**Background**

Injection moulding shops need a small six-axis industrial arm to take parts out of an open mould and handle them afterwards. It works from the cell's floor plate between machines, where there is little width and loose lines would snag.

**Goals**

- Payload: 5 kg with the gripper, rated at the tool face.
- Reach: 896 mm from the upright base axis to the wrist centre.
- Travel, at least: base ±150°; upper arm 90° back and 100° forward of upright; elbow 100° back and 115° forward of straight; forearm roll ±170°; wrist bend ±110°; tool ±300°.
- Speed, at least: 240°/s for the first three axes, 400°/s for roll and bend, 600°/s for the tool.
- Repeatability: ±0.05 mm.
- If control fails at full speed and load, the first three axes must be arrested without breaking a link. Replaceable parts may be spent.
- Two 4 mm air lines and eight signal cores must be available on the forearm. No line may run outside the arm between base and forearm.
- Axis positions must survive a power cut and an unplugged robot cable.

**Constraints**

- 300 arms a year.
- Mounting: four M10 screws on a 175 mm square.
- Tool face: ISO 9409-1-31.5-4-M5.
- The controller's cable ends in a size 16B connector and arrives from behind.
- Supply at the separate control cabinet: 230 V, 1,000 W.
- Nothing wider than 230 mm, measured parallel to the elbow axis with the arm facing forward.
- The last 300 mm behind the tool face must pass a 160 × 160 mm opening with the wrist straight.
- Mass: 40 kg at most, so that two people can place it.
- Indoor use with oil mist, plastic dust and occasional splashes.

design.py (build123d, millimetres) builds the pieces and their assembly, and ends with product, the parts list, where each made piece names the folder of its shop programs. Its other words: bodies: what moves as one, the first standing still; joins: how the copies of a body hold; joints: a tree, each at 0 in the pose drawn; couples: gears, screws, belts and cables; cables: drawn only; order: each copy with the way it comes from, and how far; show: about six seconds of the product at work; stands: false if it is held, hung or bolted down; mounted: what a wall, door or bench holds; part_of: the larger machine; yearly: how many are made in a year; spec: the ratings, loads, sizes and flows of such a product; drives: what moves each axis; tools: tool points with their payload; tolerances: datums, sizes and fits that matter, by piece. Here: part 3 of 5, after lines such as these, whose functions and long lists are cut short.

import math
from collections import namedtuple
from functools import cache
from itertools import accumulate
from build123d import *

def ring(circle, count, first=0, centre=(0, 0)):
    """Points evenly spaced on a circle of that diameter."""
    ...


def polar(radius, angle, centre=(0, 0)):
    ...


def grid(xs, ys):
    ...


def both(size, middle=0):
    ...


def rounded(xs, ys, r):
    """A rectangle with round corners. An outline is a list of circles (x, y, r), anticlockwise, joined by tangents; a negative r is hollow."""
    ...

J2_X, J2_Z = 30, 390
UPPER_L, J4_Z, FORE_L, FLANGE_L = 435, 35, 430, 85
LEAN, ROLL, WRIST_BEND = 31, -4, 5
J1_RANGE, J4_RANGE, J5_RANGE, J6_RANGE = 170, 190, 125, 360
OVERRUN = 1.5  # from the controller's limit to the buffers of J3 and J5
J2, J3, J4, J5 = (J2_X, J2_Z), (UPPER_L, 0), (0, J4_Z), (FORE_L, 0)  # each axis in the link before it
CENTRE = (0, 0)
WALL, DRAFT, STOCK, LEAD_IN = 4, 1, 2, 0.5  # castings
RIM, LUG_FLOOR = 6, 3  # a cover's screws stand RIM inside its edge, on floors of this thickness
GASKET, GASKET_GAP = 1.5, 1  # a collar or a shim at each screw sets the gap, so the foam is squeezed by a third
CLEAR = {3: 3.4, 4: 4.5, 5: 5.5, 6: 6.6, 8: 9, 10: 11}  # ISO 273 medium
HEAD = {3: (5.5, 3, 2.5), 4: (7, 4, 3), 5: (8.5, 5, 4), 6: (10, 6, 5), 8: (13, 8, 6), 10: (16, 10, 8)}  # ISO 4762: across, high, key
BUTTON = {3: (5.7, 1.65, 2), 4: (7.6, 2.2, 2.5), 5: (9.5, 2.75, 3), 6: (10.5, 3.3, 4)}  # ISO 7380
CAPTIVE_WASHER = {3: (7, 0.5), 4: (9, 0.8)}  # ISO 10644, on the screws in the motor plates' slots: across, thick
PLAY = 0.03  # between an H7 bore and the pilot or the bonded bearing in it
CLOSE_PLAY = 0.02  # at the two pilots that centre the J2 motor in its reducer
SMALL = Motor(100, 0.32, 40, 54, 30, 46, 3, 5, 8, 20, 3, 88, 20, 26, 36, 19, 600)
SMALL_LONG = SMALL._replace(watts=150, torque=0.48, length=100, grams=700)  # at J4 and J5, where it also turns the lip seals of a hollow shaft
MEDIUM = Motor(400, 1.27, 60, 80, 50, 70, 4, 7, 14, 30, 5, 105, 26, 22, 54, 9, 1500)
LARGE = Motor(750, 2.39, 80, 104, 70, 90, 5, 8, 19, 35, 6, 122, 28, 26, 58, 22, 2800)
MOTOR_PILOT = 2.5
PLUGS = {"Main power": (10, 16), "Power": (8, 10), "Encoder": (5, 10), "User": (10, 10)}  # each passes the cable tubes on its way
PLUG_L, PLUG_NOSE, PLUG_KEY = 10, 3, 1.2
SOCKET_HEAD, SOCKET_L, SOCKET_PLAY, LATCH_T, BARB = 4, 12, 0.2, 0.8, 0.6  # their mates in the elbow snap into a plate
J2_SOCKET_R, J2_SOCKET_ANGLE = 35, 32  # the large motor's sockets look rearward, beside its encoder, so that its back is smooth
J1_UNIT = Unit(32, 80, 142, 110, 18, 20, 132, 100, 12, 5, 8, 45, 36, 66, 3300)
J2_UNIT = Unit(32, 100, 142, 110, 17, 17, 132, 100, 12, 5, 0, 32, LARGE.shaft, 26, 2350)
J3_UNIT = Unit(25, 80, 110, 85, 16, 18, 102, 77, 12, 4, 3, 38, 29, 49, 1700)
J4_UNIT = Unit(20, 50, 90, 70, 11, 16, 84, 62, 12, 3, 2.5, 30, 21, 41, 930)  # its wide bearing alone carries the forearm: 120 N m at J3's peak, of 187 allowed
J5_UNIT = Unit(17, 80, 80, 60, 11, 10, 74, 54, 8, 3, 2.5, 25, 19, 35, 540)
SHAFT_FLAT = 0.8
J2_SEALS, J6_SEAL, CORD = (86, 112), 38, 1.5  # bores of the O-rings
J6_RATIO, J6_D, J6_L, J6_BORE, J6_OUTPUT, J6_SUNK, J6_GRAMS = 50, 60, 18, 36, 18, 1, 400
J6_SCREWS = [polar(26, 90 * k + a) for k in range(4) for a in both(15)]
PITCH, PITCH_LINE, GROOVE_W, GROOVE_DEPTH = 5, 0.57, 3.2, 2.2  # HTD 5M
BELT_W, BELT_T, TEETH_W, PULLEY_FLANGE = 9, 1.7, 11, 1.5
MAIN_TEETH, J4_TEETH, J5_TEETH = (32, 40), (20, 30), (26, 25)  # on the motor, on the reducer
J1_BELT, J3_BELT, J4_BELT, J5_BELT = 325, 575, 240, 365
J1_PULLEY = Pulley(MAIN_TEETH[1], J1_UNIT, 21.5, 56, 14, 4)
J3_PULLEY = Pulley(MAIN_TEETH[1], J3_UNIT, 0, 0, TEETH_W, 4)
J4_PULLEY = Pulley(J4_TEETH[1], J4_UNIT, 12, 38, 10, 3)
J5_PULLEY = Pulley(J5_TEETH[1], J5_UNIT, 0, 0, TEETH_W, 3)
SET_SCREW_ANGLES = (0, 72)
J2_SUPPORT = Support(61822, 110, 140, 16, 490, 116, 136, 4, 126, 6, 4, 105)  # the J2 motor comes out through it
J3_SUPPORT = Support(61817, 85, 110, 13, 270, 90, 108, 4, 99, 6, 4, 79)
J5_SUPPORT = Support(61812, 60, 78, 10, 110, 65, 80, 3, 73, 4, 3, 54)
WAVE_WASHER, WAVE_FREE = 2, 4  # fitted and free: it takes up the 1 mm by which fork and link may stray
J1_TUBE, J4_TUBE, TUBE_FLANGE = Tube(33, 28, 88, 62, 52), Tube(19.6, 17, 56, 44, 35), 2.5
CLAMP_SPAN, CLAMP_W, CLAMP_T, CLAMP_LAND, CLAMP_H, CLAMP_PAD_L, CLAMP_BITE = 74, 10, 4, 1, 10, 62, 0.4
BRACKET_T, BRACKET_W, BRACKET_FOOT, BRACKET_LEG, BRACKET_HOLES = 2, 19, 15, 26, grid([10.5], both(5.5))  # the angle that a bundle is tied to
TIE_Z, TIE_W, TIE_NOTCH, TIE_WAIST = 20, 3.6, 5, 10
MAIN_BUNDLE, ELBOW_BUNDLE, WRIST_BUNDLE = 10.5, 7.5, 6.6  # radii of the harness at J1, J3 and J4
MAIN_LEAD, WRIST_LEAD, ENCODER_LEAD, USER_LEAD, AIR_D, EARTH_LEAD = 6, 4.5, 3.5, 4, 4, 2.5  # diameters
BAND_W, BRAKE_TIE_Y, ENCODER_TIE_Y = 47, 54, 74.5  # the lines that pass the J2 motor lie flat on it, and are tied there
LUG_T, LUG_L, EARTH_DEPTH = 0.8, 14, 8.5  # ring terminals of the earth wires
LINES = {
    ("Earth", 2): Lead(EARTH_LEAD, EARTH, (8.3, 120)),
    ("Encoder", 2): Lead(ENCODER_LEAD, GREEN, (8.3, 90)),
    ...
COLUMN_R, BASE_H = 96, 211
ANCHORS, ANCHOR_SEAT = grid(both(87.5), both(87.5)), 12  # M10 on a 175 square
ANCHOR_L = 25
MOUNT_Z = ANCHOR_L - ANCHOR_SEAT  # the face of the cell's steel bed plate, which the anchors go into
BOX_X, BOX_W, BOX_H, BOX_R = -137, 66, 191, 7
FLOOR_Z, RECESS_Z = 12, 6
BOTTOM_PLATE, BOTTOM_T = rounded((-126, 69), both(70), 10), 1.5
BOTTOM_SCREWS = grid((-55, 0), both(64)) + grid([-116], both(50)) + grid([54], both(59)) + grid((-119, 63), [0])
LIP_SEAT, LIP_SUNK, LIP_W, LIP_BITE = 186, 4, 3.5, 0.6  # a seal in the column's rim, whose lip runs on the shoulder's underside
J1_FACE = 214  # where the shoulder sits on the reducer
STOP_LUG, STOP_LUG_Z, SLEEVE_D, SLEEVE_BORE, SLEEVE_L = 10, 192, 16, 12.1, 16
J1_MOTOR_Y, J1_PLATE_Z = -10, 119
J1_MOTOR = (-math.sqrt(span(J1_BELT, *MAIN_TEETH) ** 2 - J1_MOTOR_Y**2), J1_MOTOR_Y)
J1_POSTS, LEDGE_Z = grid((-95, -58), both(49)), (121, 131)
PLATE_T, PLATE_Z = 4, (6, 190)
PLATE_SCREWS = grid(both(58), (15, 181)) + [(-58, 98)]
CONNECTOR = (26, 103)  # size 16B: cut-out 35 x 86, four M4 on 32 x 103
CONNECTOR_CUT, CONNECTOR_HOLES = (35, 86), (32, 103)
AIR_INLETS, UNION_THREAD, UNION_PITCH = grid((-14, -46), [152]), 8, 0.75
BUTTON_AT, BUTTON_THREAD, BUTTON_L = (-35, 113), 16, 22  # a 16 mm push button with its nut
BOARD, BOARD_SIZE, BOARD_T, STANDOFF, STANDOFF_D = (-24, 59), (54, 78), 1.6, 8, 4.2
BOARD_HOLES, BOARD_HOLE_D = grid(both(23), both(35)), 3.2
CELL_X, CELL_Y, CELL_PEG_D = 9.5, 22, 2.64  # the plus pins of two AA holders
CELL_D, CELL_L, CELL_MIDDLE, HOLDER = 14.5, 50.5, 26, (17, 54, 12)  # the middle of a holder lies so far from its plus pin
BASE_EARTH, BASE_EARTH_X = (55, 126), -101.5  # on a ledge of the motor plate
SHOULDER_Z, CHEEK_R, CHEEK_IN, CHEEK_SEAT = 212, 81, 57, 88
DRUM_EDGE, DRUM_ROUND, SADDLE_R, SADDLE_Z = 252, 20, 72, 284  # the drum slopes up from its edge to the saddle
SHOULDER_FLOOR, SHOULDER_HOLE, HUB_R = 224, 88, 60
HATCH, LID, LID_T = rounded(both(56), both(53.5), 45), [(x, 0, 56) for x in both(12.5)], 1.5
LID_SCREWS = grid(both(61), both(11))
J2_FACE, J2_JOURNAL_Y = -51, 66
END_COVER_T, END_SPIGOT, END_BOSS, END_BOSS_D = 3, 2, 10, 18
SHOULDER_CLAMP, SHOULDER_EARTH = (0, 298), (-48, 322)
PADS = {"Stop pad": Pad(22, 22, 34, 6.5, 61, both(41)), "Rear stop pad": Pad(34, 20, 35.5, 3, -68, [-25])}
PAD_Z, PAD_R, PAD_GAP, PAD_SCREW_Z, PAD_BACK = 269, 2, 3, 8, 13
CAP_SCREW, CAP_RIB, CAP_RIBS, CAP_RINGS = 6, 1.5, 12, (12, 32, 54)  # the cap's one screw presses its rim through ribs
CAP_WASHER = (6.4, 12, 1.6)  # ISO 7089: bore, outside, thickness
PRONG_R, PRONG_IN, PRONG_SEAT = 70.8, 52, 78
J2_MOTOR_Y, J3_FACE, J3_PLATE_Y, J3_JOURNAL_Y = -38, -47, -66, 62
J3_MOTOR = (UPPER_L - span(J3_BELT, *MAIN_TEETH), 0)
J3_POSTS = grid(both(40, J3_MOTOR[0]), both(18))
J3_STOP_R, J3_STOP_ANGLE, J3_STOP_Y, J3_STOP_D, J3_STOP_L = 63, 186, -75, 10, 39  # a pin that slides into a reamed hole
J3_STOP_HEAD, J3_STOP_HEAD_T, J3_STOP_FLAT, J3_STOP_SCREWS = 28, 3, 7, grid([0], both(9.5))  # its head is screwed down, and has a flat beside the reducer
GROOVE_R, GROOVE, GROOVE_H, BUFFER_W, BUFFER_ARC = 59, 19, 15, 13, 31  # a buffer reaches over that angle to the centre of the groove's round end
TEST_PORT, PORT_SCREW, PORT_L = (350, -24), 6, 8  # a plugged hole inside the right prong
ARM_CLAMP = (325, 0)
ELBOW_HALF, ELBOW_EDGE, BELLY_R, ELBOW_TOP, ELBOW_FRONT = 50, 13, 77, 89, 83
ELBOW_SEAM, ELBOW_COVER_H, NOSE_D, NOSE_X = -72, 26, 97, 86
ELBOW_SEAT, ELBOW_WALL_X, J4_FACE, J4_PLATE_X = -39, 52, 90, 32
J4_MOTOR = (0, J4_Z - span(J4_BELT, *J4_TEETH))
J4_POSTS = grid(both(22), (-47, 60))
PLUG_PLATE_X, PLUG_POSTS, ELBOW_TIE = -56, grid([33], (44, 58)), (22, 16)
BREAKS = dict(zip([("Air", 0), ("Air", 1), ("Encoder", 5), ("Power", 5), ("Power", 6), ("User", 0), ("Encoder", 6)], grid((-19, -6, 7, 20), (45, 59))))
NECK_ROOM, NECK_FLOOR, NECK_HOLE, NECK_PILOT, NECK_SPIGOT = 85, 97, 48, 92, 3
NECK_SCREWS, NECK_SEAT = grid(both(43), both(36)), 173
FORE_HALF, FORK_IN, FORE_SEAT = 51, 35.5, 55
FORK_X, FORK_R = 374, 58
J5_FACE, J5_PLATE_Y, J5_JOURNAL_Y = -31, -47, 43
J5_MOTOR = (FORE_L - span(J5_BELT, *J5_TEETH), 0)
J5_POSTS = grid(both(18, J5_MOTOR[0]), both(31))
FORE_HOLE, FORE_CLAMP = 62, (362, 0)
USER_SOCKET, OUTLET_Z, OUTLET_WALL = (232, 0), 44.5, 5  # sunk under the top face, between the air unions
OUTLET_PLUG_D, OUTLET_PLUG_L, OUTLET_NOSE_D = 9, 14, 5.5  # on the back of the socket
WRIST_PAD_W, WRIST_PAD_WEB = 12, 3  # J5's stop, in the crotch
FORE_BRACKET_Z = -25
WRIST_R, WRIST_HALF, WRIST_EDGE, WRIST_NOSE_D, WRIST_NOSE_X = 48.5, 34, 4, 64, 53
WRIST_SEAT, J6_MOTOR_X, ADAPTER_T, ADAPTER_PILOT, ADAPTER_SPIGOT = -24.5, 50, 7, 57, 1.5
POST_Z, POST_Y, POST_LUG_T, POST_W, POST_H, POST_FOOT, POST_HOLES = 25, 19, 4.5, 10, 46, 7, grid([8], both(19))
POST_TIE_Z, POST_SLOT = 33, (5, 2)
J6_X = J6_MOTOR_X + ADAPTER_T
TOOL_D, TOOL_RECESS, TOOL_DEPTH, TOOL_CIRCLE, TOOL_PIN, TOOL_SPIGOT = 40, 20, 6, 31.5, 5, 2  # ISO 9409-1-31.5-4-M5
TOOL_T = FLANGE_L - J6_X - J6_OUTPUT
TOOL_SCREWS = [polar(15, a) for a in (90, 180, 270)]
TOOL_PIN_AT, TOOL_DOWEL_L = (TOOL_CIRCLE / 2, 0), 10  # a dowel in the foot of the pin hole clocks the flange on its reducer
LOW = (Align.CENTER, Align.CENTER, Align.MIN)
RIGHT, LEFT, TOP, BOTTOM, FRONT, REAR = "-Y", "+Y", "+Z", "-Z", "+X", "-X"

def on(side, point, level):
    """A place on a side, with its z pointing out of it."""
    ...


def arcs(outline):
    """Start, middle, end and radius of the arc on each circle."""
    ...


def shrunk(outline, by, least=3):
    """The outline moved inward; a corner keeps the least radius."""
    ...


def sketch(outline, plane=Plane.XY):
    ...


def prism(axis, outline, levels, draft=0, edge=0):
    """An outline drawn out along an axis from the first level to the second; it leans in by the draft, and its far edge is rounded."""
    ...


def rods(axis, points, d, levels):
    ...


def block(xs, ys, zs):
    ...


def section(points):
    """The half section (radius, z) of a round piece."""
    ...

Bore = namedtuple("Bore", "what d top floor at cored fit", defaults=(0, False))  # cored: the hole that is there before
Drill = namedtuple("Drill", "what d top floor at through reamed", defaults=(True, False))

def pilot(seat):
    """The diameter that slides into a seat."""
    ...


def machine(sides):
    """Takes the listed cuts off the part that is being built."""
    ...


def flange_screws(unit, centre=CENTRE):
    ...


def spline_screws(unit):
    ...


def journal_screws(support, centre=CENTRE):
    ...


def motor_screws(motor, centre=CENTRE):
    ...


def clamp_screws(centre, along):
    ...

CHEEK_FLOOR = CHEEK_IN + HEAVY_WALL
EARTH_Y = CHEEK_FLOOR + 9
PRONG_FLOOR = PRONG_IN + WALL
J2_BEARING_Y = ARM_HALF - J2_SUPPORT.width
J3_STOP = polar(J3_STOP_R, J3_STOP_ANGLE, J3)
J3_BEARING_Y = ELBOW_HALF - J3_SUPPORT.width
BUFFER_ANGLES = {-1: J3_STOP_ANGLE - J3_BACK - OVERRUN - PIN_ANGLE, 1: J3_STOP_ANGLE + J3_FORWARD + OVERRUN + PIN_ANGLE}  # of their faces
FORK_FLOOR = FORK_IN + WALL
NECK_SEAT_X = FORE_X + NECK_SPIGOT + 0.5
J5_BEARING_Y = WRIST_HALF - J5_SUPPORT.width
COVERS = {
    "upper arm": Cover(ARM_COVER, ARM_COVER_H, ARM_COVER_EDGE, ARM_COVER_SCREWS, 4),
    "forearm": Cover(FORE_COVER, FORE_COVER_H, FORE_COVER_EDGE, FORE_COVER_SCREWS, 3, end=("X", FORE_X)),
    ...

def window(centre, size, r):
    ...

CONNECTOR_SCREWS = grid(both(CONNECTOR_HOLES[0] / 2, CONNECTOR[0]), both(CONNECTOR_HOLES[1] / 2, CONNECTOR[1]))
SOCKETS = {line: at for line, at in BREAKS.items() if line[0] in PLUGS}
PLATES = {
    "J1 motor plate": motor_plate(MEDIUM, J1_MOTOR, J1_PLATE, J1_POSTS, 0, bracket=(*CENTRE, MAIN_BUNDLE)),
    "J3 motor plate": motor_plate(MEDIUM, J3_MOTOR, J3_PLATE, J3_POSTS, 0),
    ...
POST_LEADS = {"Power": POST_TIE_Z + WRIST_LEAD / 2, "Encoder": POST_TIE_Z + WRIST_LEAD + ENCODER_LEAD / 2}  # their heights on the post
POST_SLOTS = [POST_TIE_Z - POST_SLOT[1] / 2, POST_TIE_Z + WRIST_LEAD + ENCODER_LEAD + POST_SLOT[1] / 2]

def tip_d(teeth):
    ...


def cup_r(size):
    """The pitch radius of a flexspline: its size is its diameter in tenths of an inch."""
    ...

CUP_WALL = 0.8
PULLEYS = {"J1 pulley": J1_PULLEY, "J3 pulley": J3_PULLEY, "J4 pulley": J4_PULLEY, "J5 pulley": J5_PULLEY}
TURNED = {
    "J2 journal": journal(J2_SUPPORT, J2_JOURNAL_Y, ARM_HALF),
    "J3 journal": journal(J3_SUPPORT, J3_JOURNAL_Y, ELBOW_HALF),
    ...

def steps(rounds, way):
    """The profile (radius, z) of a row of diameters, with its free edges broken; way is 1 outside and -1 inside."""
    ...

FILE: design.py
def profiles(name):
    """The outer and the inner profile of a turned piece, both from the bottom up."""
    turned = TURNED[name]
    low, high = turned.outside[0][1], turned.outside[-1][2]
    inside = steps(turned.inside, -1) or [(0, low), (0, high)]
    if inside[0][1] > low:  # a blind recess
        inside = [(0, low), (0, inside[0][1]), (inside[1][0], inside[0][1]), *inside[2:]]
    return steps(turned.outside, 1), inside


@cache
def make_turned(name):
    outside, inside = profiles(name)
    with BuildPart() as part:
        revolve(section(outside + inside[::-1]), Axis.Z)
        machine(TURNED[name].cuts)
    return part.part


def groove_centre(teeth):
    return tip_d(teeth) / 2 - GROOVE_DEPTH + GROOVE_W / 2


def tooth_gaps(teeth, z):
    with BuildSketch(Plane.XY.offset(z)) as gaps:
        with PolarLocations(groove_centre(teeth) + 1, teeth):
            SlotCenterToCenter(2, GROOVE_W)
    return gaps.sketch


def radial(angle, radius, z):
    """A place whose z points away from the axis."""
    return Rot(0, 0, angle) * Pos(radius, 0, z) * Rot(0, 90, 0)


def make_pulley(name):
    pulley = PULLEYS[name]
    with BuildPart() as part:
        add(make_turned(name))
        extrude(tooth_gaps(pulley.teeth, pulley.hub), TEETH_W, mode=Mode.SUBTRACT)
        with Locations(*(radial(a, pulley.unit.shaft / 2 - 1, pulley.seat / 2) for a in SET_SCREW_ANGLES)):
            Cylinder(pulley.screw / 2, 20, align=LOW, mode=Mode.SUBTRACT)
    return part.part


def make_j3_stop_pin():
    with BuildPart() as pin:
        add(make_turned("J3 stop pin"))
        split(bisect_by=Plane.YZ.offset(-J3_STOP_FLAT))
    return pin.part


# ================================================================ stops, in polyurethane and rubber
PAD_SEAT, PAD_HOLE = 8, 5  # the hole is wide, so that the pad finds its ledge before the screw is tightened


def pad_cuts(pad):
    return [Bore("screw head", 9, pad.thick, PAD_SEAT, [(0, PAD_SCREW_Z)]), Drill("screw", PAD_HOLE, PAD_SEAT, 0, [(0, PAD_SCREW_Z)])]


@cache
def make_stop_pad(name):
    """It stands on y = 0 with its back on z = 0; the arm lands on its sloping top."""
    pad = PADS[name]
    with BuildPart() as part:
        add(prism("Y", rounded(both(pad.width / 2), (0, pad.thick), PAD_R), (0, pad.height + 1)))
        split(bisect_by=Plane((0, pad.height, 0), z_dir=(0, -pad.thick, -pad.slope)))
        machine({TOP: pad_cuts(pad)})
    return part.part


def make_stop_sleeve():
    """It is bonded round the end of the stop pin."""
    with BuildPart() as sleeve:
        with BuildSketch():
            Circle(SLEEVE_D / 2)
            Circle(SLEEVE_BORE / 2, mode=Mode.SUBTRACT)
        extrude(amount=SLEEVE_L)
    return sleeve.part


@cache
def make_buffer():
    """It lies along the groove's outer wall, about the J3 axis, from its face on y = 0 to the groove's round end. The second is turned over."""
    half = GROOVE / 2 - 0.1
    with BuildPart() as buffer:
        with BuildSketch() as outline:
            SlotArc(Edge.make_three_point_arc(*(polar(GROOVE_R, a) for a in (-10, 0, BUFFER_ARC))), 2 * half)
            Circle(GROOVE_R + half - BUFFER_W, mode=Mode.SUBTRACT)
            split(bisect_by=Plane.XZ, keep=Keep.BOTTOM)
        extrude(outline.sketch, GROOVE_H, dir=(0, 0, 1))
    return buffer.part


@cache
def make_wrist_pad():
    """It lies in the fork's crotch, with x along the forearm; the wrist's nose lands on one of its two lobes."""
    angle, web = J5_RANGE + OVERRUN, FORK_R + WRIST_PAD_WEB
    root, tip = (polar(WRIST_NOSE_D / 2, angle + 90, polar(x, angle, (FORE_L - FORK_X + FORK_R, 0))) for x in (WRIST_NOSE_X - 11, WRIST_NOSE_X - 1))
    with BuildPart() as pad:
        with BuildSketch():
            Polygon((0, 0), (web, 0), (web, 8), root, tip, (0, tip[1]), align=None)
            mirror(about=Plane.XZ)
            Circle(FORK_R, mode=Mode.SUBTRACT)
        extrude(amount=WRIST_PAD_W)
        add(rods("X", [(0, WRIST_PAD_W / 2)], CLEAR[3], (0, web)), mode=Mode.SUBTRACT)
    return pad.part


# ================================================================ bought: servo motors
RUN = 0.05  # the gap between the parts of a bought unit that turn on each other
MOTOR_EDGE = 1.5


def half_flat(motor):
    return motor.circle / math.sqrt(8) - HEAD[motor.screw][0] / 2 - 0.6


def motor_section(motor, z):
    """The square body, notched for its screws."""
    with BuildSketch(Plane.XY.offset(z)) as body:
        RectangleRounded(motor.frame, 2 * half_flat(motor), MOTOR_EDGE)
        RectangleRounded(2 * half_flat(motor), motor.frame, MOTOR_EDGE)
    return body.sketch


def motor_levels(motor):
    """Where brake and encoder begin."""
    return motor.brake + motor.encoder - motor.length, motor.encoder - motor.length


def socket(motor, kind):
    """The mouth of a socket, with its z pointing out: that for power and brake is on the brake's case, the encoder's on its cap."""
    _, encoder = motor_levels(motor)
    if motor is LARGE:
        angle, z = (-J2_SOCKET_ANGLE, encoder) if kind == "Power" else (J2_SOCKET_ANGLE, motor.socket - motor.length)
        return Rot(0, 0, angle) * Pos(J2_SOCKET_R, 0, z) * Rot(180, 0, 0)
    return radial(0, motor.frame / 2, encoder + motor.brake / 2 if kind == "Power" else motor.socket - motor.length)


def plug_kind(motor, lead):
    return "Main power" if lead == "Power" and motor in (MEDIUM, LARGE) else lead


@cache
def plug_nose(kind, tight=0):
    """What goes into the socket; a cut corner keys it."""
    x, y = ((size + tight) / 2 - 1 for size in PLUGS[kind])
    with BuildPart() as nose:
        with BuildSketch():
            Polygon((-x, -y), (x, -y), (x, y - PLUG_KEY), (x - PLUG_KEY, y), (-x, y), align=None)
        extrude(amount=-PLUG_NOSE)
    return nose.part


@cache
def make_plug(kind):
    with BuildPart() as plug:
        add(prism("Z", window(CENTRE, PLUGS[kind], 1.5), (0, PLUG_L)))
        add(plug_nose(kind, 0.04))
    return plug.part


@cache
def make_inline_socket(kind):
    """The mate of a plug, on the end of a lead. Its head bears on z = 0, and two latches catch behind the plate."""
    w, h = PLUGS[kind]
    tip, root, back = -BRACKET_T - 0.05, 2 - SOCKET_L, h / 2 - LATCH_T
    with BuildPart() as part:
        add(prism("Z", window(CENTRE, (w, h), 0.5), (0, -SOCKET_L)))
        add(block(both(w), (back - 1, h), (root, -1)), mode=Mode.SUBTRACT)
        with BuildSketch(Plane.YZ):
            Polygon((back, root), (h / 2, root), (h / 2 + BARB, tip - 1), (h / 2 + BARB, tip), (h / 2 + BARB - LATCH_T, tip), (h / 2 + BARB - LATCH_T, tip - 1), align=None)
        extrude(amount=w / 2 - 1, both=True)
        split(bisect_by=Plane.XZ, keep=Keep.BOTTOM)
        mirror(about=Plane.XZ)
        add(prism("Z", window(CENTRE, (w + 2, h + 2), 1.5), (0, SOCKET_HEAD)))
        add(Pos(0, 0, SOCKET_HEAD) * plug_nose(kind), mode=Mode.SUBTRACT)
    return part.part


def key(motor, play=0):
    top = motor.shaft / 2 + 0.4 * motor.key
    return block((0, top + 2 * play), both(motor.key / 2 + play), (0.4 * motor.shaft_l, motor.shaft_l - 1.5) if not play else both(60))


@cache
def make_stator(motor):
    brake, _ = motor_levels(motor)
    with BuildPart() as stator:
        with BuildSketch():
            Rectangle(motor.frame, motor.frame)
            Circle(motor.corner / 2, mode=Mode.INTERSECT)
            with Locations(*motor_screws(motor)):
                Circle(CLEAR[motor.screw] / 2, mode=Mode.SUBTRACT)
        extrude(amount=-motor.flange)
        extrude(motor_section(motor, brake), -brake)
        Cylinder((motor.pilot - (CLOSE_PLAY if motor is LARGE else PLAY)) / 2, MOTOR_PILOT, align=LOW)
        with Locations((0, 0, brake + 4)):  # the bore of the windings
            Cylinder(motor.frame * 0.26 + 0.4, -brake - motor.flange - 7, align=LOW, mode=Mode.SUBTRACT)
        Cylinder(motor.shaft / 2 + RUN, 2 * motor.length, mode=Mode.SUBTRACT)
    return stator.part


@cache
def make_brake(motor):
    _, encoder = motor_levels(motor)
    with BuildPart() as brake:
        extrude(motor_section(motor, encoder), motor.brake)
        with Locations((0, 0, encoder + 3)):  # the room of the friction disc
            Cylinder(motor.frame * 0.36 + 0.5, 4, align=LOW, mode=Mode.SUBTRACT)
        Cylinder(motor.shaft / 2 + 0.5, 2 * motor.length, mode=Mode.SUBTRACT)
        add(socket(motor, "Power") * plug_nose(plug_kind(motor, "Power")), mode=Mode.SUBTRACT)
    return brake.part


@cache
def make_encoder(motor):
    with BuildPart() as encoder:
        with Locations((0, 0, -motor.length)):
            Cylinder(motor.cap / 2, motor.encoder, align=LOW)
        fillet(encoder.edges().sort_by(Axis.Z)[0], 4 if motor is LARGE else 2)
        with Locations(socket(motor, "Encoder")):
            Box(*((14, 12, motor.encoder - motor.socket) if motor is LARGE else (8, 12, 6)), align=(Align.CENTER, Align.CENTER, Align.MAX))
        add(socket(motor, "Encoder") * plug_nose("Encoder"), mode=Mode.SUBTRACT)
        with Locations((0, 0, 4 - motor.length)):
            Cylinder(motor.cap / 2 - 3, motor.encoder - 4, align=LOW, mode=Mode.SUBTRACT)
    return encoder.part


@cache
def make_rotor(motor):
    brake, encoder = motor_levels(motor)
    r, magnets, disc, code = motor.shaft / 2, motor.frame * 0.26, motor.frame * 0.36, motor.cap / 2 - 5
    with BuildPart() as rotor:
        revolve(section([(0, motor.shaft_l), (r - 0.5, motor.shaft_l), (r, motor.shaft_l - 0.5), (r, -motor.flange - 3.1), (magnets, -motor.flange - 3.1), (magnets, brake + 4.1),
                         (r, brake + 4.1), (r, encoder + 6.8), (disc, encoder + 6.8), (disc, encoder + 3.2), (r, encoder + 3.2),
                         (r, encoder - 8), (code, encoder - 8), (code, encoder - 9.5), (0, encoder - 9.5)]), Axis.Z)
        add(key(motor))
        add(rods("Z", [CENTRE], motor.screw, (motor.shaft_l - 3 * motor.screw, motor.shaft_l)), mode=Mode.SUBTRACT)
    return rotor.part


# ================================================================ bought: strain wave units.
def race(unit):
    """The crossed rollers: their radius, level and half size."""
    return unit.spline / 2, unit.nose + (unit.thick - 2) / 2, unit.thick / 5


def seal_groove(bore, z):
    """A face groove that squeezes its O-ring by a fifth, about z."""
    return Solid.revolve(section([(bore / 2 + dr, z + dz * 0.8 * CORD) for dr, dz in ((-0.3, -1), (CORD + 0.3, -1), (CORD + 0.3, 1), (-0.3, 1))]).face(), 360, Axis.Z)


def tap_depth(unit):
    return 2 * unit.screw + 2


@cache
def make_flexspline(unit):
    """The thin hat, with the outer ring of the output bearing and the input cover."""
    (r, mid, v), cup, back, rim = race(unit), cup_r(unit.size), unit.nose + unit.thick, pilot(unit.flange) / 2
    r, lid, hub = r + RUN, r - 3, unit.shaft / 2 + RUN
    cover = [(lid, back), (lid, back + unit.cover), (hub, back + unit.cover), (hub, back)] if unit.cover else []
    with BuildPart() as part:
        revolve(section([(cup - CUP_WALL, 5), (cup, 5), (cup, back - 1.5), (r, back - 1.5), (r, mid + v), (r + v, mid), (r, mid - v), (r, unit.nose), (rim - LEAD_IN, unit.nose),
                         (rim, unit.nose + LEAD_IN), (rim, back - LEAD_IN), (rim - LEAD_IN, back), *cover, (cup - CUP_WALL, back)]), Axis.Z)
        add(rods("Z", flange_screws(unit), CLEAR[unit.screw], (0, back)), mode=Mode.SUBTRACT)
        if unit is J2_UNIT:
            add(seal_groove(J2_SEALS[1], back), mode=Mode.SUBTRACT)
    return part.part


def tube_of(unit):
    return {J1_UNIT: J1_TUBE, J4_UNIT: J4_TUBE}.get(unit)


@cache
def make_circular_spline(unit):
    """The rigid ring, with the inner ring and the rollers of the output bearing."""
    (r, mid, v), cup, back = race(unit), cup_r(unit.size) + RUN, unit.nose + unit.thick - 2
    r, teeth = (2 * r - CLOSE_PLAY if unit is J2_UNIT else pilot(2 * r)) / 2, 6 + unit.size / 3
    wall = [(cup, 4), (unit.bore / 2, 4), (unit.bore / 2, 0)] if unit.cover else [(cup, 0)]
    with BuildPart() as part:
        revolve(section([(r - LEAD_IN, 0), (r, LEAD_IN), (r, mid - v), (r + v, mid), (r, mid + v), (r, back), (cup + 1.5, back), (cup + 1.5, teeth), (cup, teeth), *wall]), Axis.Z)
        add(rods("Z", spline_screws(unit), unit.screw, (0, tap_depth(unit))), mode=Mode.SUBTRACT)
        if tube_of(unit):
            add(rods("Z", ring(tube_of(unit).circle, 4), 3, (0, 4)), mode=Mode.SUBTRACT)
        if unit is J2_UNIT:
            add(seal_groove(J2_SEALS[0], 0), mode=Mode.SUBTRACT)
    return part.part


def oval(size, z):
    """The cam with its thin ball bearing."""
    major = cup_r(size) - CUP_WALL - RUN
    with BuildSketch(Plane.XY.offset(z)) as cam:
        Ellipse(major, major - size / 40)
    return cam.sketch


@cache
def make_wave_generator(unit):
    with BuildPart() as part:
        with Locations((0, 0, 4.1)):
            Cylinder(unit.shaft / 2, unit.length - 4.1, align=LOW)
        extrude(oval(unit.size, 5.5), unit.size / 3)
        Cylinder((unit.bore + 0.02) / 2, unit.length, align=LOW, mode=Mode.SUBTRACT)
        if unit.cover:  # flats for the pulley's set screws
            with PolarLocations(0, 2, SET_SCREW_ANGLES[0], 2 * SET_SCREW_ANGLES[1]):
                add(block((unit.shaft / 2 - SHAFT_FLAT, unit.shaft), both(10), (unit.length - 10, unit.length)), mode=Mode.SUBTRACT)
        else:  # keyed, with a web that is screwed to the end of the motor's shaft
            add(key(LARGE, 0.01), mode=Mode.SUBTRACT)
            add(rods("Z", [CENTRE], unit.shaft, (LARGE.shaft_l + J2_FACE - J2_MOTOR_Y, unit.length)))
            add(rods("Z", [CENTRE], CLEAR[LARGE.screw], (0, unit.length)), mode=Mode.SUBTRACT)
    return part.part


J6_SIZE, J6_RACE, J6_DISC, J6_BACK = 17, (21.8, 14.5, 1.5), 11, 2


def make_j6_housing():
    """The black drum: circular spline and outer ring of a thin unit of the cup type."""
    r, mid, v = J6_RACE
    r, rim = r + RUN, J6_D / 2
    with BuildPart() as part:
        revolve(section([(J6_BORE / 2, 0), (rim, 0), (rim, J6_L - 1), (rim - 1, J6_L), (r, J6_L),
                         (r, mid + v), (r + v, mid), (r, mid - v), (r, J6_BACK), (J6_BORE / 2, J6_BACK)]), Axis.Z)
        add(seal_groove(J6_SEAL, 0), mode=Mode.SUBTRACT)
        add(rods("Z", J6_SCREWS, CLEAR[3], (0, J6_L)), mode=Mode.SUBTRACT)
        add(rods("Z", J6_SCREWS, 6, (J6_L - J6_SUNK, J6_L)), mode=Mode.SUBTRACT)
    return part.part


def make_j6_flexspline():
    (r, mid, v), cup, recess = J6_RACE, cup_r(J6_SIZE), TOOL_RECESS / 2
    floor = J6_OUTPUT - TOOL_SPIGOT - 0.5
    with BuildPart() as part:
        revolve(section([(cup - CUP_WALL, J6_BACK + 0.3), (cup, J6_BACK + 0.3), (cup, J6_DISC), (r, J6_DISC), (r, mid - v), (r + v, mid), (r, mid + v), (r, J6_OUTPUT), (recess, J6_OUTPUT), (recess, floor),
                         (0, floor), (0, floor - 1.5), (9, floor - 1.5), (9, J6_DISC), (cup - CUP_WALL, J6_DISC)]), Axis.Z)
        add(rods("Z", TOOL_SCREWS, 4, (J6_DISC + 0.5, J6_OUTPUT)), mode=Mode.SUBTRACT)
        add(rods("Z", [TOOL_PIN_AT], TOOL_PIN, (J6_OUTPUT + TOOL_T - TOOL_DEPTH - TOOL_DOWEL_L, J6_OUTPUT)), mode=Mode.SUBTRACT)
    return part.part


def make_j6_wave_generator():
    """It is held in its unit, and the motor's keyed shaft slides into it."""
    with BuildPart() as part:
        with Locations((0, 0, 2)):
            Cylinder(7.5, 11, align=LOW)
        extrude(oval(J6_SIZE, 2.5), 6)
        Cylinder((SMALL.shaft + 0.02) / 2, 40, mode=Mode.SUBTRACT)
        add(key(SMALL, 0.01), mode=Mode.SUBTRACT)
    return part.part


# ================================================================ bought: bearings, belts, pulleys, seals.
@cache
def make_bearing_ring(support, way):
    """The outer ring with its seals (way 1), or the inner ring with the balls (way -1)."""
    middle, depth, w = (support.bore + support.outer) / 4, (support.outer - support.bore) / 2, support.width
    face, land, track = middle + way * depth / 2, middle + way * depth / 5, middle - depth / 10 + (way > 0) * RUN
    with BuildPart() as part:
        revolve(section([(face - way * 0.5, 0), (face, 0.5), (face, w - 0.5), (face - way * 0.5, w), (land, w), (land, w - 0.5), (track, w - 0.5),
                         (track, 0.75 * w), (track + depth / 3, 0.6 * w), (track + depth / 3, 0.4 * w), (track, 0.25 * w), (track, 0.5), (land, 0.5), (land, 0)]), Axis.Z)
    return part.part


@cache
def make_wave_washer(support):
    with BuildPart() as washer:
        with BuildSketch():
            Circle(support.pilot / 2 - 0.3)
            Circle(support.bore / 2 + 0.1, mode=Mode.SUBTRACT)
        extrude(amount=WAVE_WASHER)
    return washer.part


@cache
def make_o_ring(bore):
    with BuildPart() as seal:
        Torus((bore + CORD) / 2, CORD / 2)
    return seal.part


def make_lip_seal():
    """A profile as for slewing rings, bonded into its seat at z = 0. The lip leans outward, and is drawn at its free height."""
    outer, inner, top = LIP_SEAT / 2 - 0.02, LIP_SEAT / 2 - LIP_W, SHOULDER_Z - BASE_H + LIP_SUNK + LIP_BITE
    with BuildPart() as seal:
        revolve(section([(inner, 0), (outer, 0), (outer, 2.5), (inner + 1.3, 2.5), (outer, top - 0.6), (outer - 0.6, top), (inner, 2.8)]), Axis.Z)
    return seal.part


@cache
def make_motor_pulley(motor, teeth):
    """A stock pulley with two flanges; z = 0 is the middle of its teeth."""
    r = tip_d(teeth) / 2
    with BuildPart() as pulley:
        Cylinder(r, TEETH_W)
        extrude(tooth_gaps(teeth, -TEETH_W / 2), TEETH_W, mode=Mode.SUBTRACT)
        with Locations(*((0, 0, z) for z in both((TEETH_W + PULLEY_FLANGE) / 2))):
            Cylinder(r + 3, PULLEY_FLANGE)
        Cylinder((motor.shaft + 0.02) / 2, 20, mode=Mode.SUBTRACT)
        add(key(motor, 0.01), mode=Mode.SUBTRACT)
        with Locations(radial(0, 0, 0)):
            Cylinder(motor.screw / 2, r + 1, align=LOW, mode=Mode.SUBTRACT)
    return pulley.part


def make_belt(motor_at, unit_at, teeth):
    """z = 0 is its middle. Its teeth are drawn along the two free runs."""
    loop = [(*motor_at, tip_d(teeth[0]) / 2), (*unit_at, tip_d(teeth[1]) / 2)]
    corners = list(arcs(loop))
    runs = [(Vector(a[2]), Vector(b[0])) for a, b in zip(corners, corners[::-1])]
    with BuildPart() as belt:
        with BuildSketch():
            add(sketch(shrunk(loop, -BELT_T)))
            add(sketch(loop), mode=Mode.SUBTRACT)
            with Locations(*(a + (b - a).normalized() * s for a, b in runs for s in range(3 * PITCH, int((b - a).length) - 3 * PITCH + 1, PITCH))):
                Circle(1.5)
        extrude(amount=BELT_W / 2, both=True)
    return belt.part


# ================================================================ bought: the parts on the connector plate; z = 0 is the face they sit on
HOUSING, HOUSING_H, HOUSING_FLANGE, INSERT, INSERT_BACK = (40, 93), 29, (43, 113), (34, 78), -12


def make_connector_housing():
    with BuildPart() as housing:
        extrude(sketch(window(CENTRE, HOUSING_FLANGE, 4)), 4)
        extrude(sketch(window(CENTRE, HOUSING, 5)), HOUSING_H)
        with Locations(*(on(FRONT, (y, 16), 0) for y in both(30))):  # the levers' pivots
            Cylinder(3, HOUSING[0] + 7)
        extrude(sketch(window(CENTRE, INSERT, 2)), HOUSING_H, mode=Mode.SUBTRACT)
        with GridLocations(*CONNECTOR_HOLES, 2, 2):
            Cylinder(CLEAR[4] / 2, 4, align=LOW, mode=Mode.SUBTRACT)
    return housing.part


def make_connector_seal():
    with BuildPart() as seal:
        add(prism("Z", shrunk(window(CENTRE, HOUSING, 5), 0.5), (HOUSING_H, HOUSING_H + 4)))
        extrude(sketch(window(CENTRE, INSERT, 2)), HOUSING_H + 4, mode=Mode.SUBTRACT)
    return seal.part


def make_connector_insert():
    """A double module for the motors' phases and two for signals, which unclip from their frame."""
    face, module = HOUSING_H + 12, (INSERT[1] - 8) / 4
    with BuildPart() as insert:
        add(prism("Z", window(CENTRE, INSERT, 2), (INSERT_BACK, HOUSING_H)))
        for y, count in ((-module, 2), (module / 2, 1), (1.5 * module, 1)):
            add(prism("Z", window((0, y), (INSERT[0] - 4, count * module - 0.6), 1), (HOUSING_H, face)))
        with BuildSketch(Plane.XY.offset(face)):
            with Locations((0, -module)), GridLocations(6.5, 6.5, 4, 5):
                Rectangle(3, 3)
            with Locations((0, module / 2), (0, 1.5 * module)), GridLocations(3, 3.6, 9, 4):
                Rectangle(1.2, 1.2)
        extrude(amount=-6, mode=Mode.SUBTRACT)
    return insert.part


@cache
def make_connector_lever():
    half = HOUSING[0] / 2 + 0.5
    with BuildPart() as lever:
        with BuildSketch(Plane.YZ.offset(half)):
            add(sketch([(30, 16, 7), (62, 20, 4)]))
            SlotArc(Edge.make_three_point_arc((36, 20), (42, 38), (30, 50)), 6)  # the hook
            with Locations((30, 16)):
                Circle(3, mode=Mode.SUBTRACT)
        extrude(amount=2)
        mirror(about=Plane.YZ)
        add(prism("X", [(60, 19.5, 3.5), (65, 21, 3)], both(half + 1)))  # the grip
    return lever.part


UNION_L = 12


@cache
def make_air_union():
    with BuildPart() as union:
        with BuildSketch():
            RegularPolygon(5.5, 6, major_radius=False)
        extrude(amount=3.5)
        Cylinder(4.5, 6, align=LOW)
        with Locations((0, 0, -UNION_L)):
            Cylinder(UNION_THREAD / 2, UNION_L, align=LOW)
            Cylinder(AIR_D / 2 + 0.05, UNION_L + 6, align=LOW, mode=Mode.SUBTRACT)
    return union.part


def make_user_socket():
    with BuildPart() as part:
        with BuildSketch():
            RegularPolygon(5.5, 6, major_radius=False)
        extrude(amount=3.5)
        Cylinder(4.5, 6, align=LOW)
        add(rods("Z", [CENTRE], UNION_THREAD, (0, -UNION_L)))
        add(rods("Z", [*ring(4.4, 7), CENTRE], 0.8, (2, 6)), mode=Mode.SUBTRACT)
        add(rods("Z", [CENTRE], OUTLET_NOSE_D, (-UNION_L, PLUG_NOSE - UNION_L)), mode=Mode.SUBTRACT)
    return part.part


def make_outlet_plug():
    with BuildPart() as plug:
        Cylinder(OUTLET_PLUG_D / 2, OUTLET_PLUG_L, align=LOW)
        add(rods("Z", [CENTRE], OUTLET_NOSE_D + 0.04, (0, -PLUG_NOSE)))
    return plug.part


def make_button():
    """Its cap lies 2 mm down in a collar, where no knock reaches it."""
    with BuildPart() as button:
        Cylinder(9, 4, align=LOW)
        add(rods("Z", [CENTRE], 13, (1, 4)), mode=Mode.SUBTRACT)
        Cylinder(6, 2, align=LOW)
        add(rods("Z", [CENTRE], BUTTON_THREAD, (0, -12)) + rods("Z", [CENTRE], 14, (0, 5 - BUTTON_L)))
        with Locations(*((0, y, -BUTTON_L) for y in both(4))):
            Box(2.8, 0.5, 5, align=LOW)
    return button.part


def make_button_nut():
    with BuildPart() as nut:
        with BuildSketch():
            RegularPolygon(9.5, 6, major_radius=False)
            Circle(BUTTON_THREAD / 2, mode=Mode.SUBTRACT)
        extrude(amount=3)
    return nut.part


@cache
def make_standoff():
    with BuildPart() as standoff:
        Cylinder(STANDOFF_D / 2, STANDOFF + PLATE_T, align=LOW)
        Cylinder(3 / 2, STANDOFF + PLATE_T, align=LOW, mode=Mode.SUBTRACT)
    return standoff.part


@cache
def make_cell_holder():
    """It stands on the board at z = 0, with two pegs in it. The cell lies between its end walls."""
    with BuildPart() as holder:
        add(block(both(HOLDER[0] / 2), both(HOLDER[1] / 2), (0, HOLDER[2])))
        add(block(both(CELL_D / 2 + 0.2), both(CELL_L / 2), (1, HOLDER[2] + 1)), mode=Mode.SUBTRACT)
        add(rods("Z", [(6, CELL_MIDDLE - 2.75), (-6, CELL_MIDDLE - 49.25)], CELL_PEG_D, (0.5, -BOARD_T)))
    return holder.part


@cache
def make_lithium_cell():
    """In the frame of its holder."""
    with BuildPart() as cell:
        add(rods("Y", [(0, CELL_D / 2 + 1.2)], CELL_D, both(CELL_L / 2)))
    return cell.part


# ================================================================ bought: small parts of the harness, and screws
@cache
def make_washer(bore, outside, thick):
    with BuildPart() as washer:
        Cylinder(outside / 2, thick, align=LOW)
        Cylinder(bore / 2, thick, align=LOW, mode=Mode.SUBTRACT)
    return washer.part


@cache
def make_earth_lug():
    with BuildPart() as lug:
        add(prism("Z", [(0, 0, 4), (LUG_L / 2, 0, 1.5)], (0, LUG_T)))
        add(rods("X", [(0, 2)], 4, (LUG_L / 2, LUG_L)))
        Cylinder(4.3 / 2, LUG_T, align=LOW, mode=Mode.SUBTRACT)
    return lug.part


def tie(loop, z, lock=0):
    """A cable tie, drawn tight round that outline; its lock is on the -x side, at that y."""
    back = min(x - r for x, _, r in loop)
    with BuildPart() as part:
        add(prism("Z", shrunk(loop, -1, 0), both(TIE_W / 2, z)))
        add(block((back - 4.5, back), both(2.5, lock), both(TIE_W / 2 + 1, z)))
        add(prism("Z", loop, both(TIE_W, z)), mode=Mode.SUBTRACT)
    return part.part


@cache
def make_bundle_tie(bundle):
    """Round a bundle of that radius and the waist of its bracket, in the bracket's frame."""
    return tie([(-bundle, 0, bundle), *((BRACKET_T - 0.5, y, 0.72) for y in both(TIE_WAIST / 2 - 0.5))], TIE_Z)


def make_post_tie():
    """Round the two leads of the J6 motor and through the slots of their post; its y is the post's height."""
    leads = [(-LINES[kind, 6].d / 2, z, LINES[kind, 6].d / 2 + 0.02) for kind, z in reversed(POST_LEADS.items())]
    corners = [(BRACKET_T - 0.1, z + way * (POST_SLOT[1] / 2 + 0.1), 0.15) for way, z in zip((1, -1), POST_SLOTS)]
    return tie(leads + corners, 0, POST_LEADS["Power"])


def make_brake_tie():
    """Round the J2 motor and the band of lines that lies on its flat, in the motor's frame."""
    flat, far, near = LARGE.frame / 2, LARGE.frame / 2 - MOTOR_EDGE, half_flat(LARGE) - MOTOR_EDGE
    edges = [(way * x, way * y, MOTOR_EDGE + 0.02) for way in (1, -1) for x, y in ((far, near), (near, far), (-near, far), (-far, near))]
    left, right = ((flat + ENCODER_LEAD / 2, y, ENCODER_LEAD / 2) for y in both((BAND_W - ENCODER_LEAD) / 2))
    return tie([*edges, left, (flat + MAIN_LEAD / 2, 0, MAIN_LEAD / 2), right], J2_MOTOR_Y - BRAKE_TIE_Y)


def make_encoder_tie():
    """Round the J2 motor's cap and its own two leads, so that their plugs bear no pull."""
    cap = (*CENTRE, LARGE.cap / 2 + 0.02)
    power, encoder = ((*polar(J2_SOCKET_R, a), d / 2) for a, d in zip(both(J2_SOCKET_ANGLE), (MAIN_LEAD, ENCODER_LEAD)))
    return tie([cap, power, encoder], J2_MOTOR_Y - ENCODER_TIE_Y)


@cache
def make_dowel(d, length):
    with BuildPart() as dowel:
        Cylinder(d / 2, length, align=LOW)
        chamfer(dowel.edges().filter_by(GeomType.CIRCLE), d / 10)
    return dowel.part


def make_diamond_pin():
    """Its head is relieved toward the flange's pilot and away from it, so that it only clocks."""
    r, head = (TOOL_PIN - CLOSE_PLAY) / 2, TOOL_T - TOOL_DEPTH
    with BuildPart() as pin:
        add(make_dowel(2 * r, TOOL_DOWEL_L))
        with BuildSketch(Plane.XY.offset(TOOL_DOWEL_L - head)):
            Circle(TOOL_PIN)
            Polygon((2, 0), (0, 3.8), (-2, 0), (0, -3.8), align=None, mode=Mode.SUBTRACT)
        extrude(amount=head, mode=Mode.SUBTRACT)
    return pin.part


@cache
def make_screw(standard, d, length):
    """A socket cap, button head or set screw; the shank points down."""
    r, tip = d / 2, min(0.12 * d, 0.6)
    across, high, socket = {"ISO4762": HEAD, "ISO7380": BUTTON}.get(standard, {d: (d, 0, d / 2)})[d]
    head = {"ISO4762": [(r, 0), (across / 2, 0), (across / 2, 0.9 * high), (across / 2 - 0.1 * high, high)],
            "ISO7380": [(r, 0), (across / 2, 0), (across / 2, 0.15 * high), (0.45 * across, 0.4 * high), (0.33 * across, 0.75 * high), (0.2 * across, high)]}.get(standard, [(r, 0)])
    with BuildPart() as screw:
        revolve(section([(0, -length), (r - tip, -length), (r, tip - length), *head, (0, high)]), Axis.Z)
        with BuildSketch(Plane.XY.offset(high)):
            RegularPolygon(socket / 2, 6, major_radius=False)
        extrude(amount=-0.55 * (high or d), mode=Mode.SUBTRACT)
    return screw.part


@cache
def make_washer_screw(d, length):
    """A socket cap screw with a captive washer, which bears on z = 0 and bridges a slot."""
    across, thick = CAPTIVE_WASHER[d]
    with BuildPart() as screw:
        add(Pos(0, 0, thick) * make_screw("ISO4762", d, length))
        Cylinder(across / 2, thick, align=LOW)
    return screw.part


# ================================================================ places
BASE = SHOULDER = Pos(0, 0, MOUNT_Z)
UPPER = SHOULDER * Pos(J2_X, 0, J2_Z) * Rot(0, -90 - LEAN, 0)
ELBOW = Pos((UPPER * Pos(UPPER_L, 0, 0)).position)
FORE = ELBOW * Pos(0, 0, J4_Z) * Rot(ROLL, 0, 0)
WRIST = FORE * Pos(FORE_L, 0, 0) * Rot(0, WRIST_BEND, 0)
FRAMES = {"base": BASE, "shoulder": SHOULDER, "upper arm": UPPER, "elbow": ELBOW, "forearm": FORE, "wrist": WRIST}


def up(z, turn=0):
    return Pos(0, 0, z) * Rot(0, 0, turn)


def pattern(place, side, points, level):
    return [place * on(side, point, level) for point in points]

# Each reducer's flange is placed with the link before the joint, and its circular spline with the link after it.
J1_FLANGE = J1_SPLINE = BASE * on(BOTTOM, CENTRE, J1_FACE)
J2_FLANGE, J2_SPLINE = SHOULDER * on(RIGHT, J2, J2_FACE), UPPER * on(RIGHT, CENTRE, J2_FACE)
J3_FLANGE, J3_SPLINE = UPPER * on(RIGHT, J3, J3_FACE), ELBOW * on(RIGHT, CENTRE, J3_FACE)
J4_FLANGE, J4_SPLINE = ELBOW * on(REAR, J4, J4_FACE), FORE * on(REAR, CENTRE, J4_FACE)
J5_FLANGE, J5_SPLINE = FORE * on(RIGHT, J5, J5_FACE), WRIST * on(RIGHT, CENTRE, J5_FACE)
J6_UNIT = WRIST * on(FRONT, CENTRE, J6_X)
J2_BACK_FACE = J2_FLANGE * up(J2_UNIT.nose + J2_UNIT.thick)
CAP_FLOOR = J2_BACK_FACE * up(END_BOSS + LUG_FLOOR)
TOOL = J6_UNIT * up(J6_OUTPUT)

# A belt stage. plate: the face that the motor is screwed to; turn: where the motor's plug looks.
Stage = namedtuple("Stage", "link motor at plate turn flange axis pulley teeth belt")
STAGES = {
    1: Stage("base", MEDIUM, J1_MOTOR, BASE * on(TOP, CENTRE, J1_PLATE_Z - PLATES["J1 motor plate"].thick), 90, J1_FLANGE, CENTRE, J1_PULLEY, MAIN_TEETH, J1_BELT),
    3: Stage("upper arm", MEDIUM, J3_MOTOR, UPPER * on(RIGHT, CENTRE, J3_PLATE_Y), 180, J3_FLANGE, J3, J3_PULLEY, MAIN_TEETH, J3_BELT),
    4: Stage("elbow", SMALL_LONG, J4_MOTOR, ELBOW * on(FRONT, CENTRE, J4_PLATE_X - PLATES["J4 motor plate"].thick), 90, J4_FLANGE, J4, J4_PULLEY, J4_TEETH, J4_BELT),
    5: Stage("forearm", SMALL_LONG, J5_MOTOR, FORE * on(RIGHT, CENTRE, J5_PLATE_Y), 180, J5_FLANGE, J5, J5_PULLEY, J5_TEETH, J5_BELT),
}
MOTORS = {n: (s.motor, s.plate * Pos(s.at) * up(0, s.turn)) for n, s in STAGES.items()}
MOTORS |= {2: (LARGE, UPPER * on(RIGHT, CENTRE, J2_MOTOR_Y)), 6: (SMALL, WRIST * on(FRONT, CENTRE, J6_MOTOR_X))}
BREAK_AT = {line: ELBOW * on(REAR, at, PLUG_PLATE_X - BRACKET_T) for line, at in BREAKS.items()}
# Every plug, by its lead and where that ends: its piece and its place.
PLUG_AT = {(lead, n, "motor"): (plug_kind(motor, lead), at * socket(motor, lead)) for n, (motor, at) in sorted(MOTORS.items()) for lead in ("Power", "Encoder")}
PLUG_AT |= {(*line, "elbow"): (line[0], BREAK_AT[line] * up(SOCKET_HEAD)) for line in SOCKETS}
OUTLET_PLUG_AT = FORE * on(BOTTOM, USER_SOCKET, OUTLET_Z - UNION_L)
PULLEY_AT = {n: s.flange * up(s.pulley.unit.length - s.pulley.seat) for n, s in STAGES.items()}
BELT_LEVEL = {n: (s.plate.inverse() * PULLEY_AT[n] * up(s.pulley.hub + TEETH_W / 2)).position.Z for n, s in STAGES.items()}
MOTOR_PULLEY_AT = {n: MOTORS[n][1] * up(BELT_LEVEL[n]) for n in STAGES}
SUPPORTS = {  # the bearing's place and the journal's
    2: (J2_SUPPORT, UPPER * on(LEFT, CENTRE, J2_BEARING_Y), SHOULDER * on(LEFT, J2, J2_JOURNAL_Y)),
    3: (J3_SUPPORT, ELBOW * on(LEFT, CENTRE, J3_BEARING_Y), UPPER * on(LEFT, J3, J3_JOURNAL_Y)),
    5: (J5_SUPPORT, WRIST * on(LEFT, CENTRE, J5_BEARING_Y), FORE * on(LEFT, J5, J5_JOURNAL_Y)),
}
ARM_SEATS = [UPPER * on(RIGHT, CENTRE, -PRONG_SEAT), UPPER * on(LEFT, CENTRE, PRONG_SEAT)]
FORE_SEATS = [FORE * on(RIGHT, CENTRE, -FORE_SEAT), FORE * on(LEFT, CENTRE, FORE_SEAT)]
SHOULDER_SEAT, CAP_SEAT = SHOULDER * on(LEFT, CENTRE, CHEEK_SEAT) * up(0, 180), SHOULDER * on(RIGHT, CENTRE, -CHEEK_SEAT)
ELBOW_REAR, HATCH_SEAT = ELBOW * on(REAR, CENTRE, ELBOW_SEAM) * up(0, 180), SHOULDER * on(TOP, CENTRE, SADDLE_Z)
PLATE_IN, PLATE_OUT = BOX_X - GASKET_GAP, BOX_X - GASKET_GAP - PLATE_T
CONNECTOR_AT = BASE * on(REAR, CONNECTOR, PLATE_OUT)
PAD_AT = {name: [at * up(0, turn) for at in pattern(SHOULDER, side, grid(pad.ys, [PAD_Z]), pad.x)] for (name, pad), side, turn in zip(PADS.items(), (FRONT, REAR), (0, 180))}
BUFFER_AT = [ELBOW * on(RIGHT, CENTRE, GROOVE_H / 2 - ELBOW_HALF) * up(0, a) * Rot(90 - 90 * way, 0, 0) * up(-GROOVE_H / 2) for way, a in BUFFER_ANGLES.items()]
J3_STOP_AT = UPPER * on(RIGHT, J3_STOP, J3_STOP_Y) * up(0, J3_STOP_ANGLE)
CLAMP_AT = {link: FRAMES[link] * on(LEFT, at, floor + CLAMP_LAND + CLAMP_H) * up(0, turn)
            for link, at, floor, turn in (("shoulder", SHOULDER_CLAMP, CHEEK_FLOOR, 0), ("upper arm", ARM_CLAMP, PRONG_FLOOR, 90), ("forearm", FORE_CLAMP, FORK_FLOOR, 90))}
CLAMP_PAD_AT = [at * up(z) * Rot(turn, 0, 0) * up(-CLAMP_W / 2) for at in CLAMP_AT.values() for z, turn in ((-CLAMP_H, 90), (0, -90))]  # on the land, then under the bar
POST_AT = WRIST * on(LEFT, (0, POST_Z), POST_Y) * up(0, 90)
BOARD_AT = BASE * on(FRONT, BOARD, PLATE_IN + STANDOFF)
CELL_AT = pattern(BOARD_AT, TOP, grid(both(CELL_X), [CELL_Y - CELL_MIDDLE]), BOARD_T)
BRACKET_AT = {"base": BASE * on(BOTTOM, (-MAIN_BUNDLE, 0), J1_PLATE_Z - PLATES["J1 motor plate"].thick) * up(0, 180),
              "elbow": ELBOW * on(REAR, (-WRIST_BUNDLE, J4_Z), J4_PLATE_X - PLATES["J4 motor plate"].thick) * up(0, 180),
              "forearm": FORE * on(FRONT, (0, FORE_BRACKET_Z), NECK_SEAT_X - BRACKET_T) * up(0, -90),  # its leg reaches forward through the wall
              "plug plate": ELBOW * on(FRONT, (ELBOW_TIE[0], ELBOW_TIE[1] + ELBOW_BUNDLE), PLUG_PLATE_X) * up(0, 90)}
EARTH_AT = {"base": BASE * on(REAR, BASE_EARTH, BASE_EARTH_X) * up(0, -90), "shoulder": SHOULDER * on(LEFT, SHOULDER_EARTH, EARTH_Y) * up(0, -90)}
SHIM_AT = {"rear plate": pattern(BASE, REAR, PLATE_SCREWS, BOX_X), "lid": pattern(HATCH_SEAT, TOP, LID_SCREWS, 0), "bottom": pattern(BASE, BOTTOM, BOTTOM_SCREWS, RECESS_Z)}
BOTTOM_Z = RECESS_Z - GASKET_GAP - BOTTOM_T

# ---------------------------------------------------------------- screws
# Cap screws are of grade 12.9. All screws are set with thread locker, except that those in ABS covers have a nylon patch, as locker cracks ABS,
# and the earth screws go in dry; locker and patch are not drawn
Screws = namedtuple("Screws", "body d length places standard", defaults=("ISO4762",))


def cover_screws(body, name, seats, length):
    cover = COVERS[name]
    return Screws(body, cover.screw, length, [at for seat in seats for at in pattern(seat, TOP, cover.screws, GASKET_GAP + LUG_FLOOR)])


def flange_ring(body, unit, place, length, side=TOP, over=0):
    return Screws(body, unit.screw, length, pattern(place, side, flange_screws(unit), unit.nose + (unit.thick + over) * (side == TOP)))


def spline_ring(body, unit, place, length, wall):
    return Screws(body, unit.screw, length, pattern(place, BOTTOM, spline_screws(unit), -abs(wall)))


SCREWS = {
    "Anchor screw": Screws("base", 10, ANCHOR_L, pattern(BASE, TOP, ANCHORS, ANCHOR_SEAT)),
    "Bottom plate screw": Screws("base", 4, 10, pattern(BASE, BOTTOM, BOTTOM_SCREWS, BOTTOM_Z), "ISO7380"),
    "Connector plate screw": Screws("base", 4, 12, pattern(BASE, REAR, PLATE_SCREWS, PLATE_OUT), "ISO7380"),
    "Connector screw": Screws("base", 4, 8, pattern(BASE, REAR, CONNECTOR_SCREWS, PLATE_OUT - 4)),
    "Board screw": Screws("base", 3, 8, pattern(BOARD_AT, TOP, BOARD_HOLES, BOARD_T)),
    "J1 flange screw": flange_ring("base", J1_UNIT, J1_FLANGE, 30, BOTTOM),
    "J1 spline screw": spline_ring("shoulder", J1_UNIT, J1_SPLINE, 20, SHOULDER_FLOOR - J1_FACE),
    "J1 tube screw": Screws("shoulder", 3, 6, pattern(J1_SPLINE, BOTTOM, ring(J1_TUBE.circle, 4), -TUBE_FLANGE)),
    "J1 plate screw": Screws("base", 4, 14, pattern(STAGES[1].plate, BOTTOM, J1_POSTS, 0), "ISO10644"),
    "Lid screw": Screws("shoulder", 4, 8, pattern(HATCH_SEAT, TOP, LID_SCREWS, GASKET_GAP + LID_T), "ISO7380"),
    "Stop pad screw": Screws("shoulder", 4, 14, [at * Pos(0, PAD_SCREW_Z, PAD_SEAT) for places in PAD_AT.values() for at in places], "ISO7380"),
    "J2 flange screw": flange_ring("shoulder", J2_UNIT, J2_FLANGE, 30, over=END_COVER_T),
    "J2 spline screw": spline_ring("upper arm", J2_UNIT, J2_SPLINE, 20, J2_MOTOR_Y - J2_FACE),
    "J2 shaft screw": Screws("J2 motor", LARGE.screw, 16, [J2_SPLINE * up(J2_UNIT.length)]),
    "Shoulder cap screw": Screws("shoulder", CAP_SCREW, 12, [CAP_FLOOR * up(CAP_WASHER[2])], "ISO7380"),
    "Shoulder cover screw": cover_screws("shoulder", "shoulder", [SHOULDER_SEAT], 12),
    "J3 flange screw": flange_ring("upper arm", J3_UNIT, J3_FLANGE, 25),
    "J3 spline screw": spline_ring("elbow", J3_UNIT, J3_SPLINE, 16, ELBOW_SEAT - J3_FACE),
    "J3 plate screw": Screws("upper arm", 4, 14, pattern(STAGES[3].plate, TOP, J3_POSTS, PLATES["J3 motor plate"].thick), "ISO10644"),
    "J3 stop screw": Screws("upper arm", 4, 12, pattern(J3_STOP_AT, TOP, J3_STOP_SCREWS, J3_STOP_HEAD_T)),
    "Test port screw": Screws("upper arm", PORT_SCREW, PORT_L, [UPPER * on(LEFT, TEST_PORT, -PRONG_IN)], "ISO4026"),
    "Upper arm cover screw": cover_screws("upper arm", "upper arm", ARM_SEATS, 12),
    "J4 flange screw": flange_ring("elbow", J4_UNIT, J4_FLANGE, 22, BOTTOM),
    "J4 spline screw": spline_ring("forearm", J4_UNIT, J4_SPLINE, 12, NECK_FLOOR - J4_FACE),
    "J4 tube screw": Screws("forearm", 3, 6, pattern(J4_SPLINE, BOTTOM, ring(J4_TUBE.circle, 4), -TUBE_FLANGE)),
    "J4 plate screw": Screws("elbow", 3, 10, pattern(STAGES[4].plate, BOTTOM, J4_POSTS, 0), "ISO10644"),
    "Plug plate screw": Screws("elbow", 3, 8, pattern(ELBOW, REAR, PLUG_POSTS, PLUG_PLATE_X - BRACKET_T)),
    "Elbow cover screw": cover_screws("elbow", "elbow", [ELBOW_REAR], 12),
    "Neck screw": Screws("forearm", 5, 20, pattern(FORE, REAR, NECK_SCREWS, NECK_SEAT)),
    "J5 flange screw": flange_ring("forearm", J5_UNIT, J5_FLANGE, 16),
    "J5 spline screw": spline_ring("wrist", J5_UNIT, J5_SPLINE, 12, WRIST_SEAT - J5_FACE),
    "J5 plate screw": Screws("forearm", 3, 10, pattern(STAGES[5].plate, TOP, J5_POSTS, PLATES["J5 motor plate"].thick), "ISO10644"),
    "Cable post screw": Screws("wrist", 3, 6, pattern(POST_AT, TOP, POST_HOLES, BRACKET_T), "ISO7380"),
    "Wrist pad screw": Screws("forearm", 3, 10, [FORE * on(FRONT, CENTRE, FORK_X + WRIST_PAD_WEB)], "ISO7380"),
    "Forearm cover screw": cover_screws("forearm", "forearm", FORE_SEATS, 10),
    "J6 reducer screw": Screws("wrist", 3, 30, pattern(J6_UNIT, TOP, J6_SCREWS, J6_L - J6_SUNK)),
    "Tool flange screw": Screws("flange", 4, 10, pattern(TOOL, TOP, TOOL_SCREWS, TOOL_T - 4.4)),
}
MOTOR_LINK = {1: "base", 2: "upper arm", 3: "upper arm", 4: "elbow", 5: "forearm", 6: "wrist"}
LINKS = [*FRAMES, "flange"]  # joint n lies between link n - 1 and link n
SET_SCREW = {3: 4, 4: 6}
for n, (motor, at) in MOTORS.items():
    length = {SMALL: 10, SMALL_LONG: 10, MEDIUM: 12, LARGE: 16}[motor]
    SCREWS[f"J{n} motor screw"] = Screws(MOTOR_LINK[n], motor.screw, length, pattern(at, BOTTOM, motor_screws(motor), -motor.flange))
for n, (_, motor, *_, pulley, _, _) in STAGES.items():
    flat, key_top = pulley.unit.shaft / 2 - SHAFT_FLAT, motor.shaft / 2 + 0.4 * motor.key
    places = [PULLEY_AT[n] * radial(a, flat + SET_SCREW[pulley.screw], pulley.seat / 2) for a in SET_SCREW_ANGLES]
    SCREWS[f"J{n} pulley screw"] = Screws(f"J{n} input", pulley.screw, SET_SCREW[pulley.screw], places, "ISO4026")
    places = [MOTOR_PULLEY_AT[n] * radial(0, key_top + SET_SCREW[motor.screw], 0)]
    SCREWS[f"J{n} motor pulley screw"] = Screws(f"J{n} motor", motor.screw, SET_SCREW[motor.screw], places, "ISO4026")
for n, (support, _, at) in SUPPORTS.items():
    SCREWS[f"J{n} journal screw"] = Screws(LINKS[n - 1], support.screw, 2 * support.screw + 4, pattern(at, TOP, journal_screws(support), support.thick))
for link, at in CLAMP_AT.items():
    SCREWS[f"{link.capitalize()} clamp screw"] = Screws(link, 3, 10, pattern(at, TOP, clamp_screws(CENTRE, 0), CLAMP_T))

for (seat, at), link, side, length in zip(BRACKET_AT.items(), ("base", "elbow", "forearm", "elbow"), (TOP, TOP, BOTTOM, TOP), (8, 6, 8, 5)):
    SCREWS[f"{seat.capitalize()} bracket screw"] = Screws(link, 3, length, pattern(at, side, BRACKET_HOLES, BRACKET_T * (side == TOP)))
for link, at in EARTH_AT.items():
    SCREWS[f"{link.capitalize()} earth screw"] = Screws(link, 4, 8, [at * up(LUG_T)], "ISO7380")


def screws(name):
    _, d, length, places, standard = SCREWS[name]
    screw = make_washer_screw(d, length) if standard == "ISO10644" else make_screw(standard, d, length)
    return [at * screw for at in places]


def belt(n):
    stage = STAGES[n]
    return stage.plate * up(BELT_LEVEL[n]) * make_belt(stage.at, stage.axis, stage.teeth)


def motors(make, motor):
    """One part of each motor of that size."""
    return [at * make(motor) for _, (kind, at) in sorted(MOTORS.items()) if kind is motor]
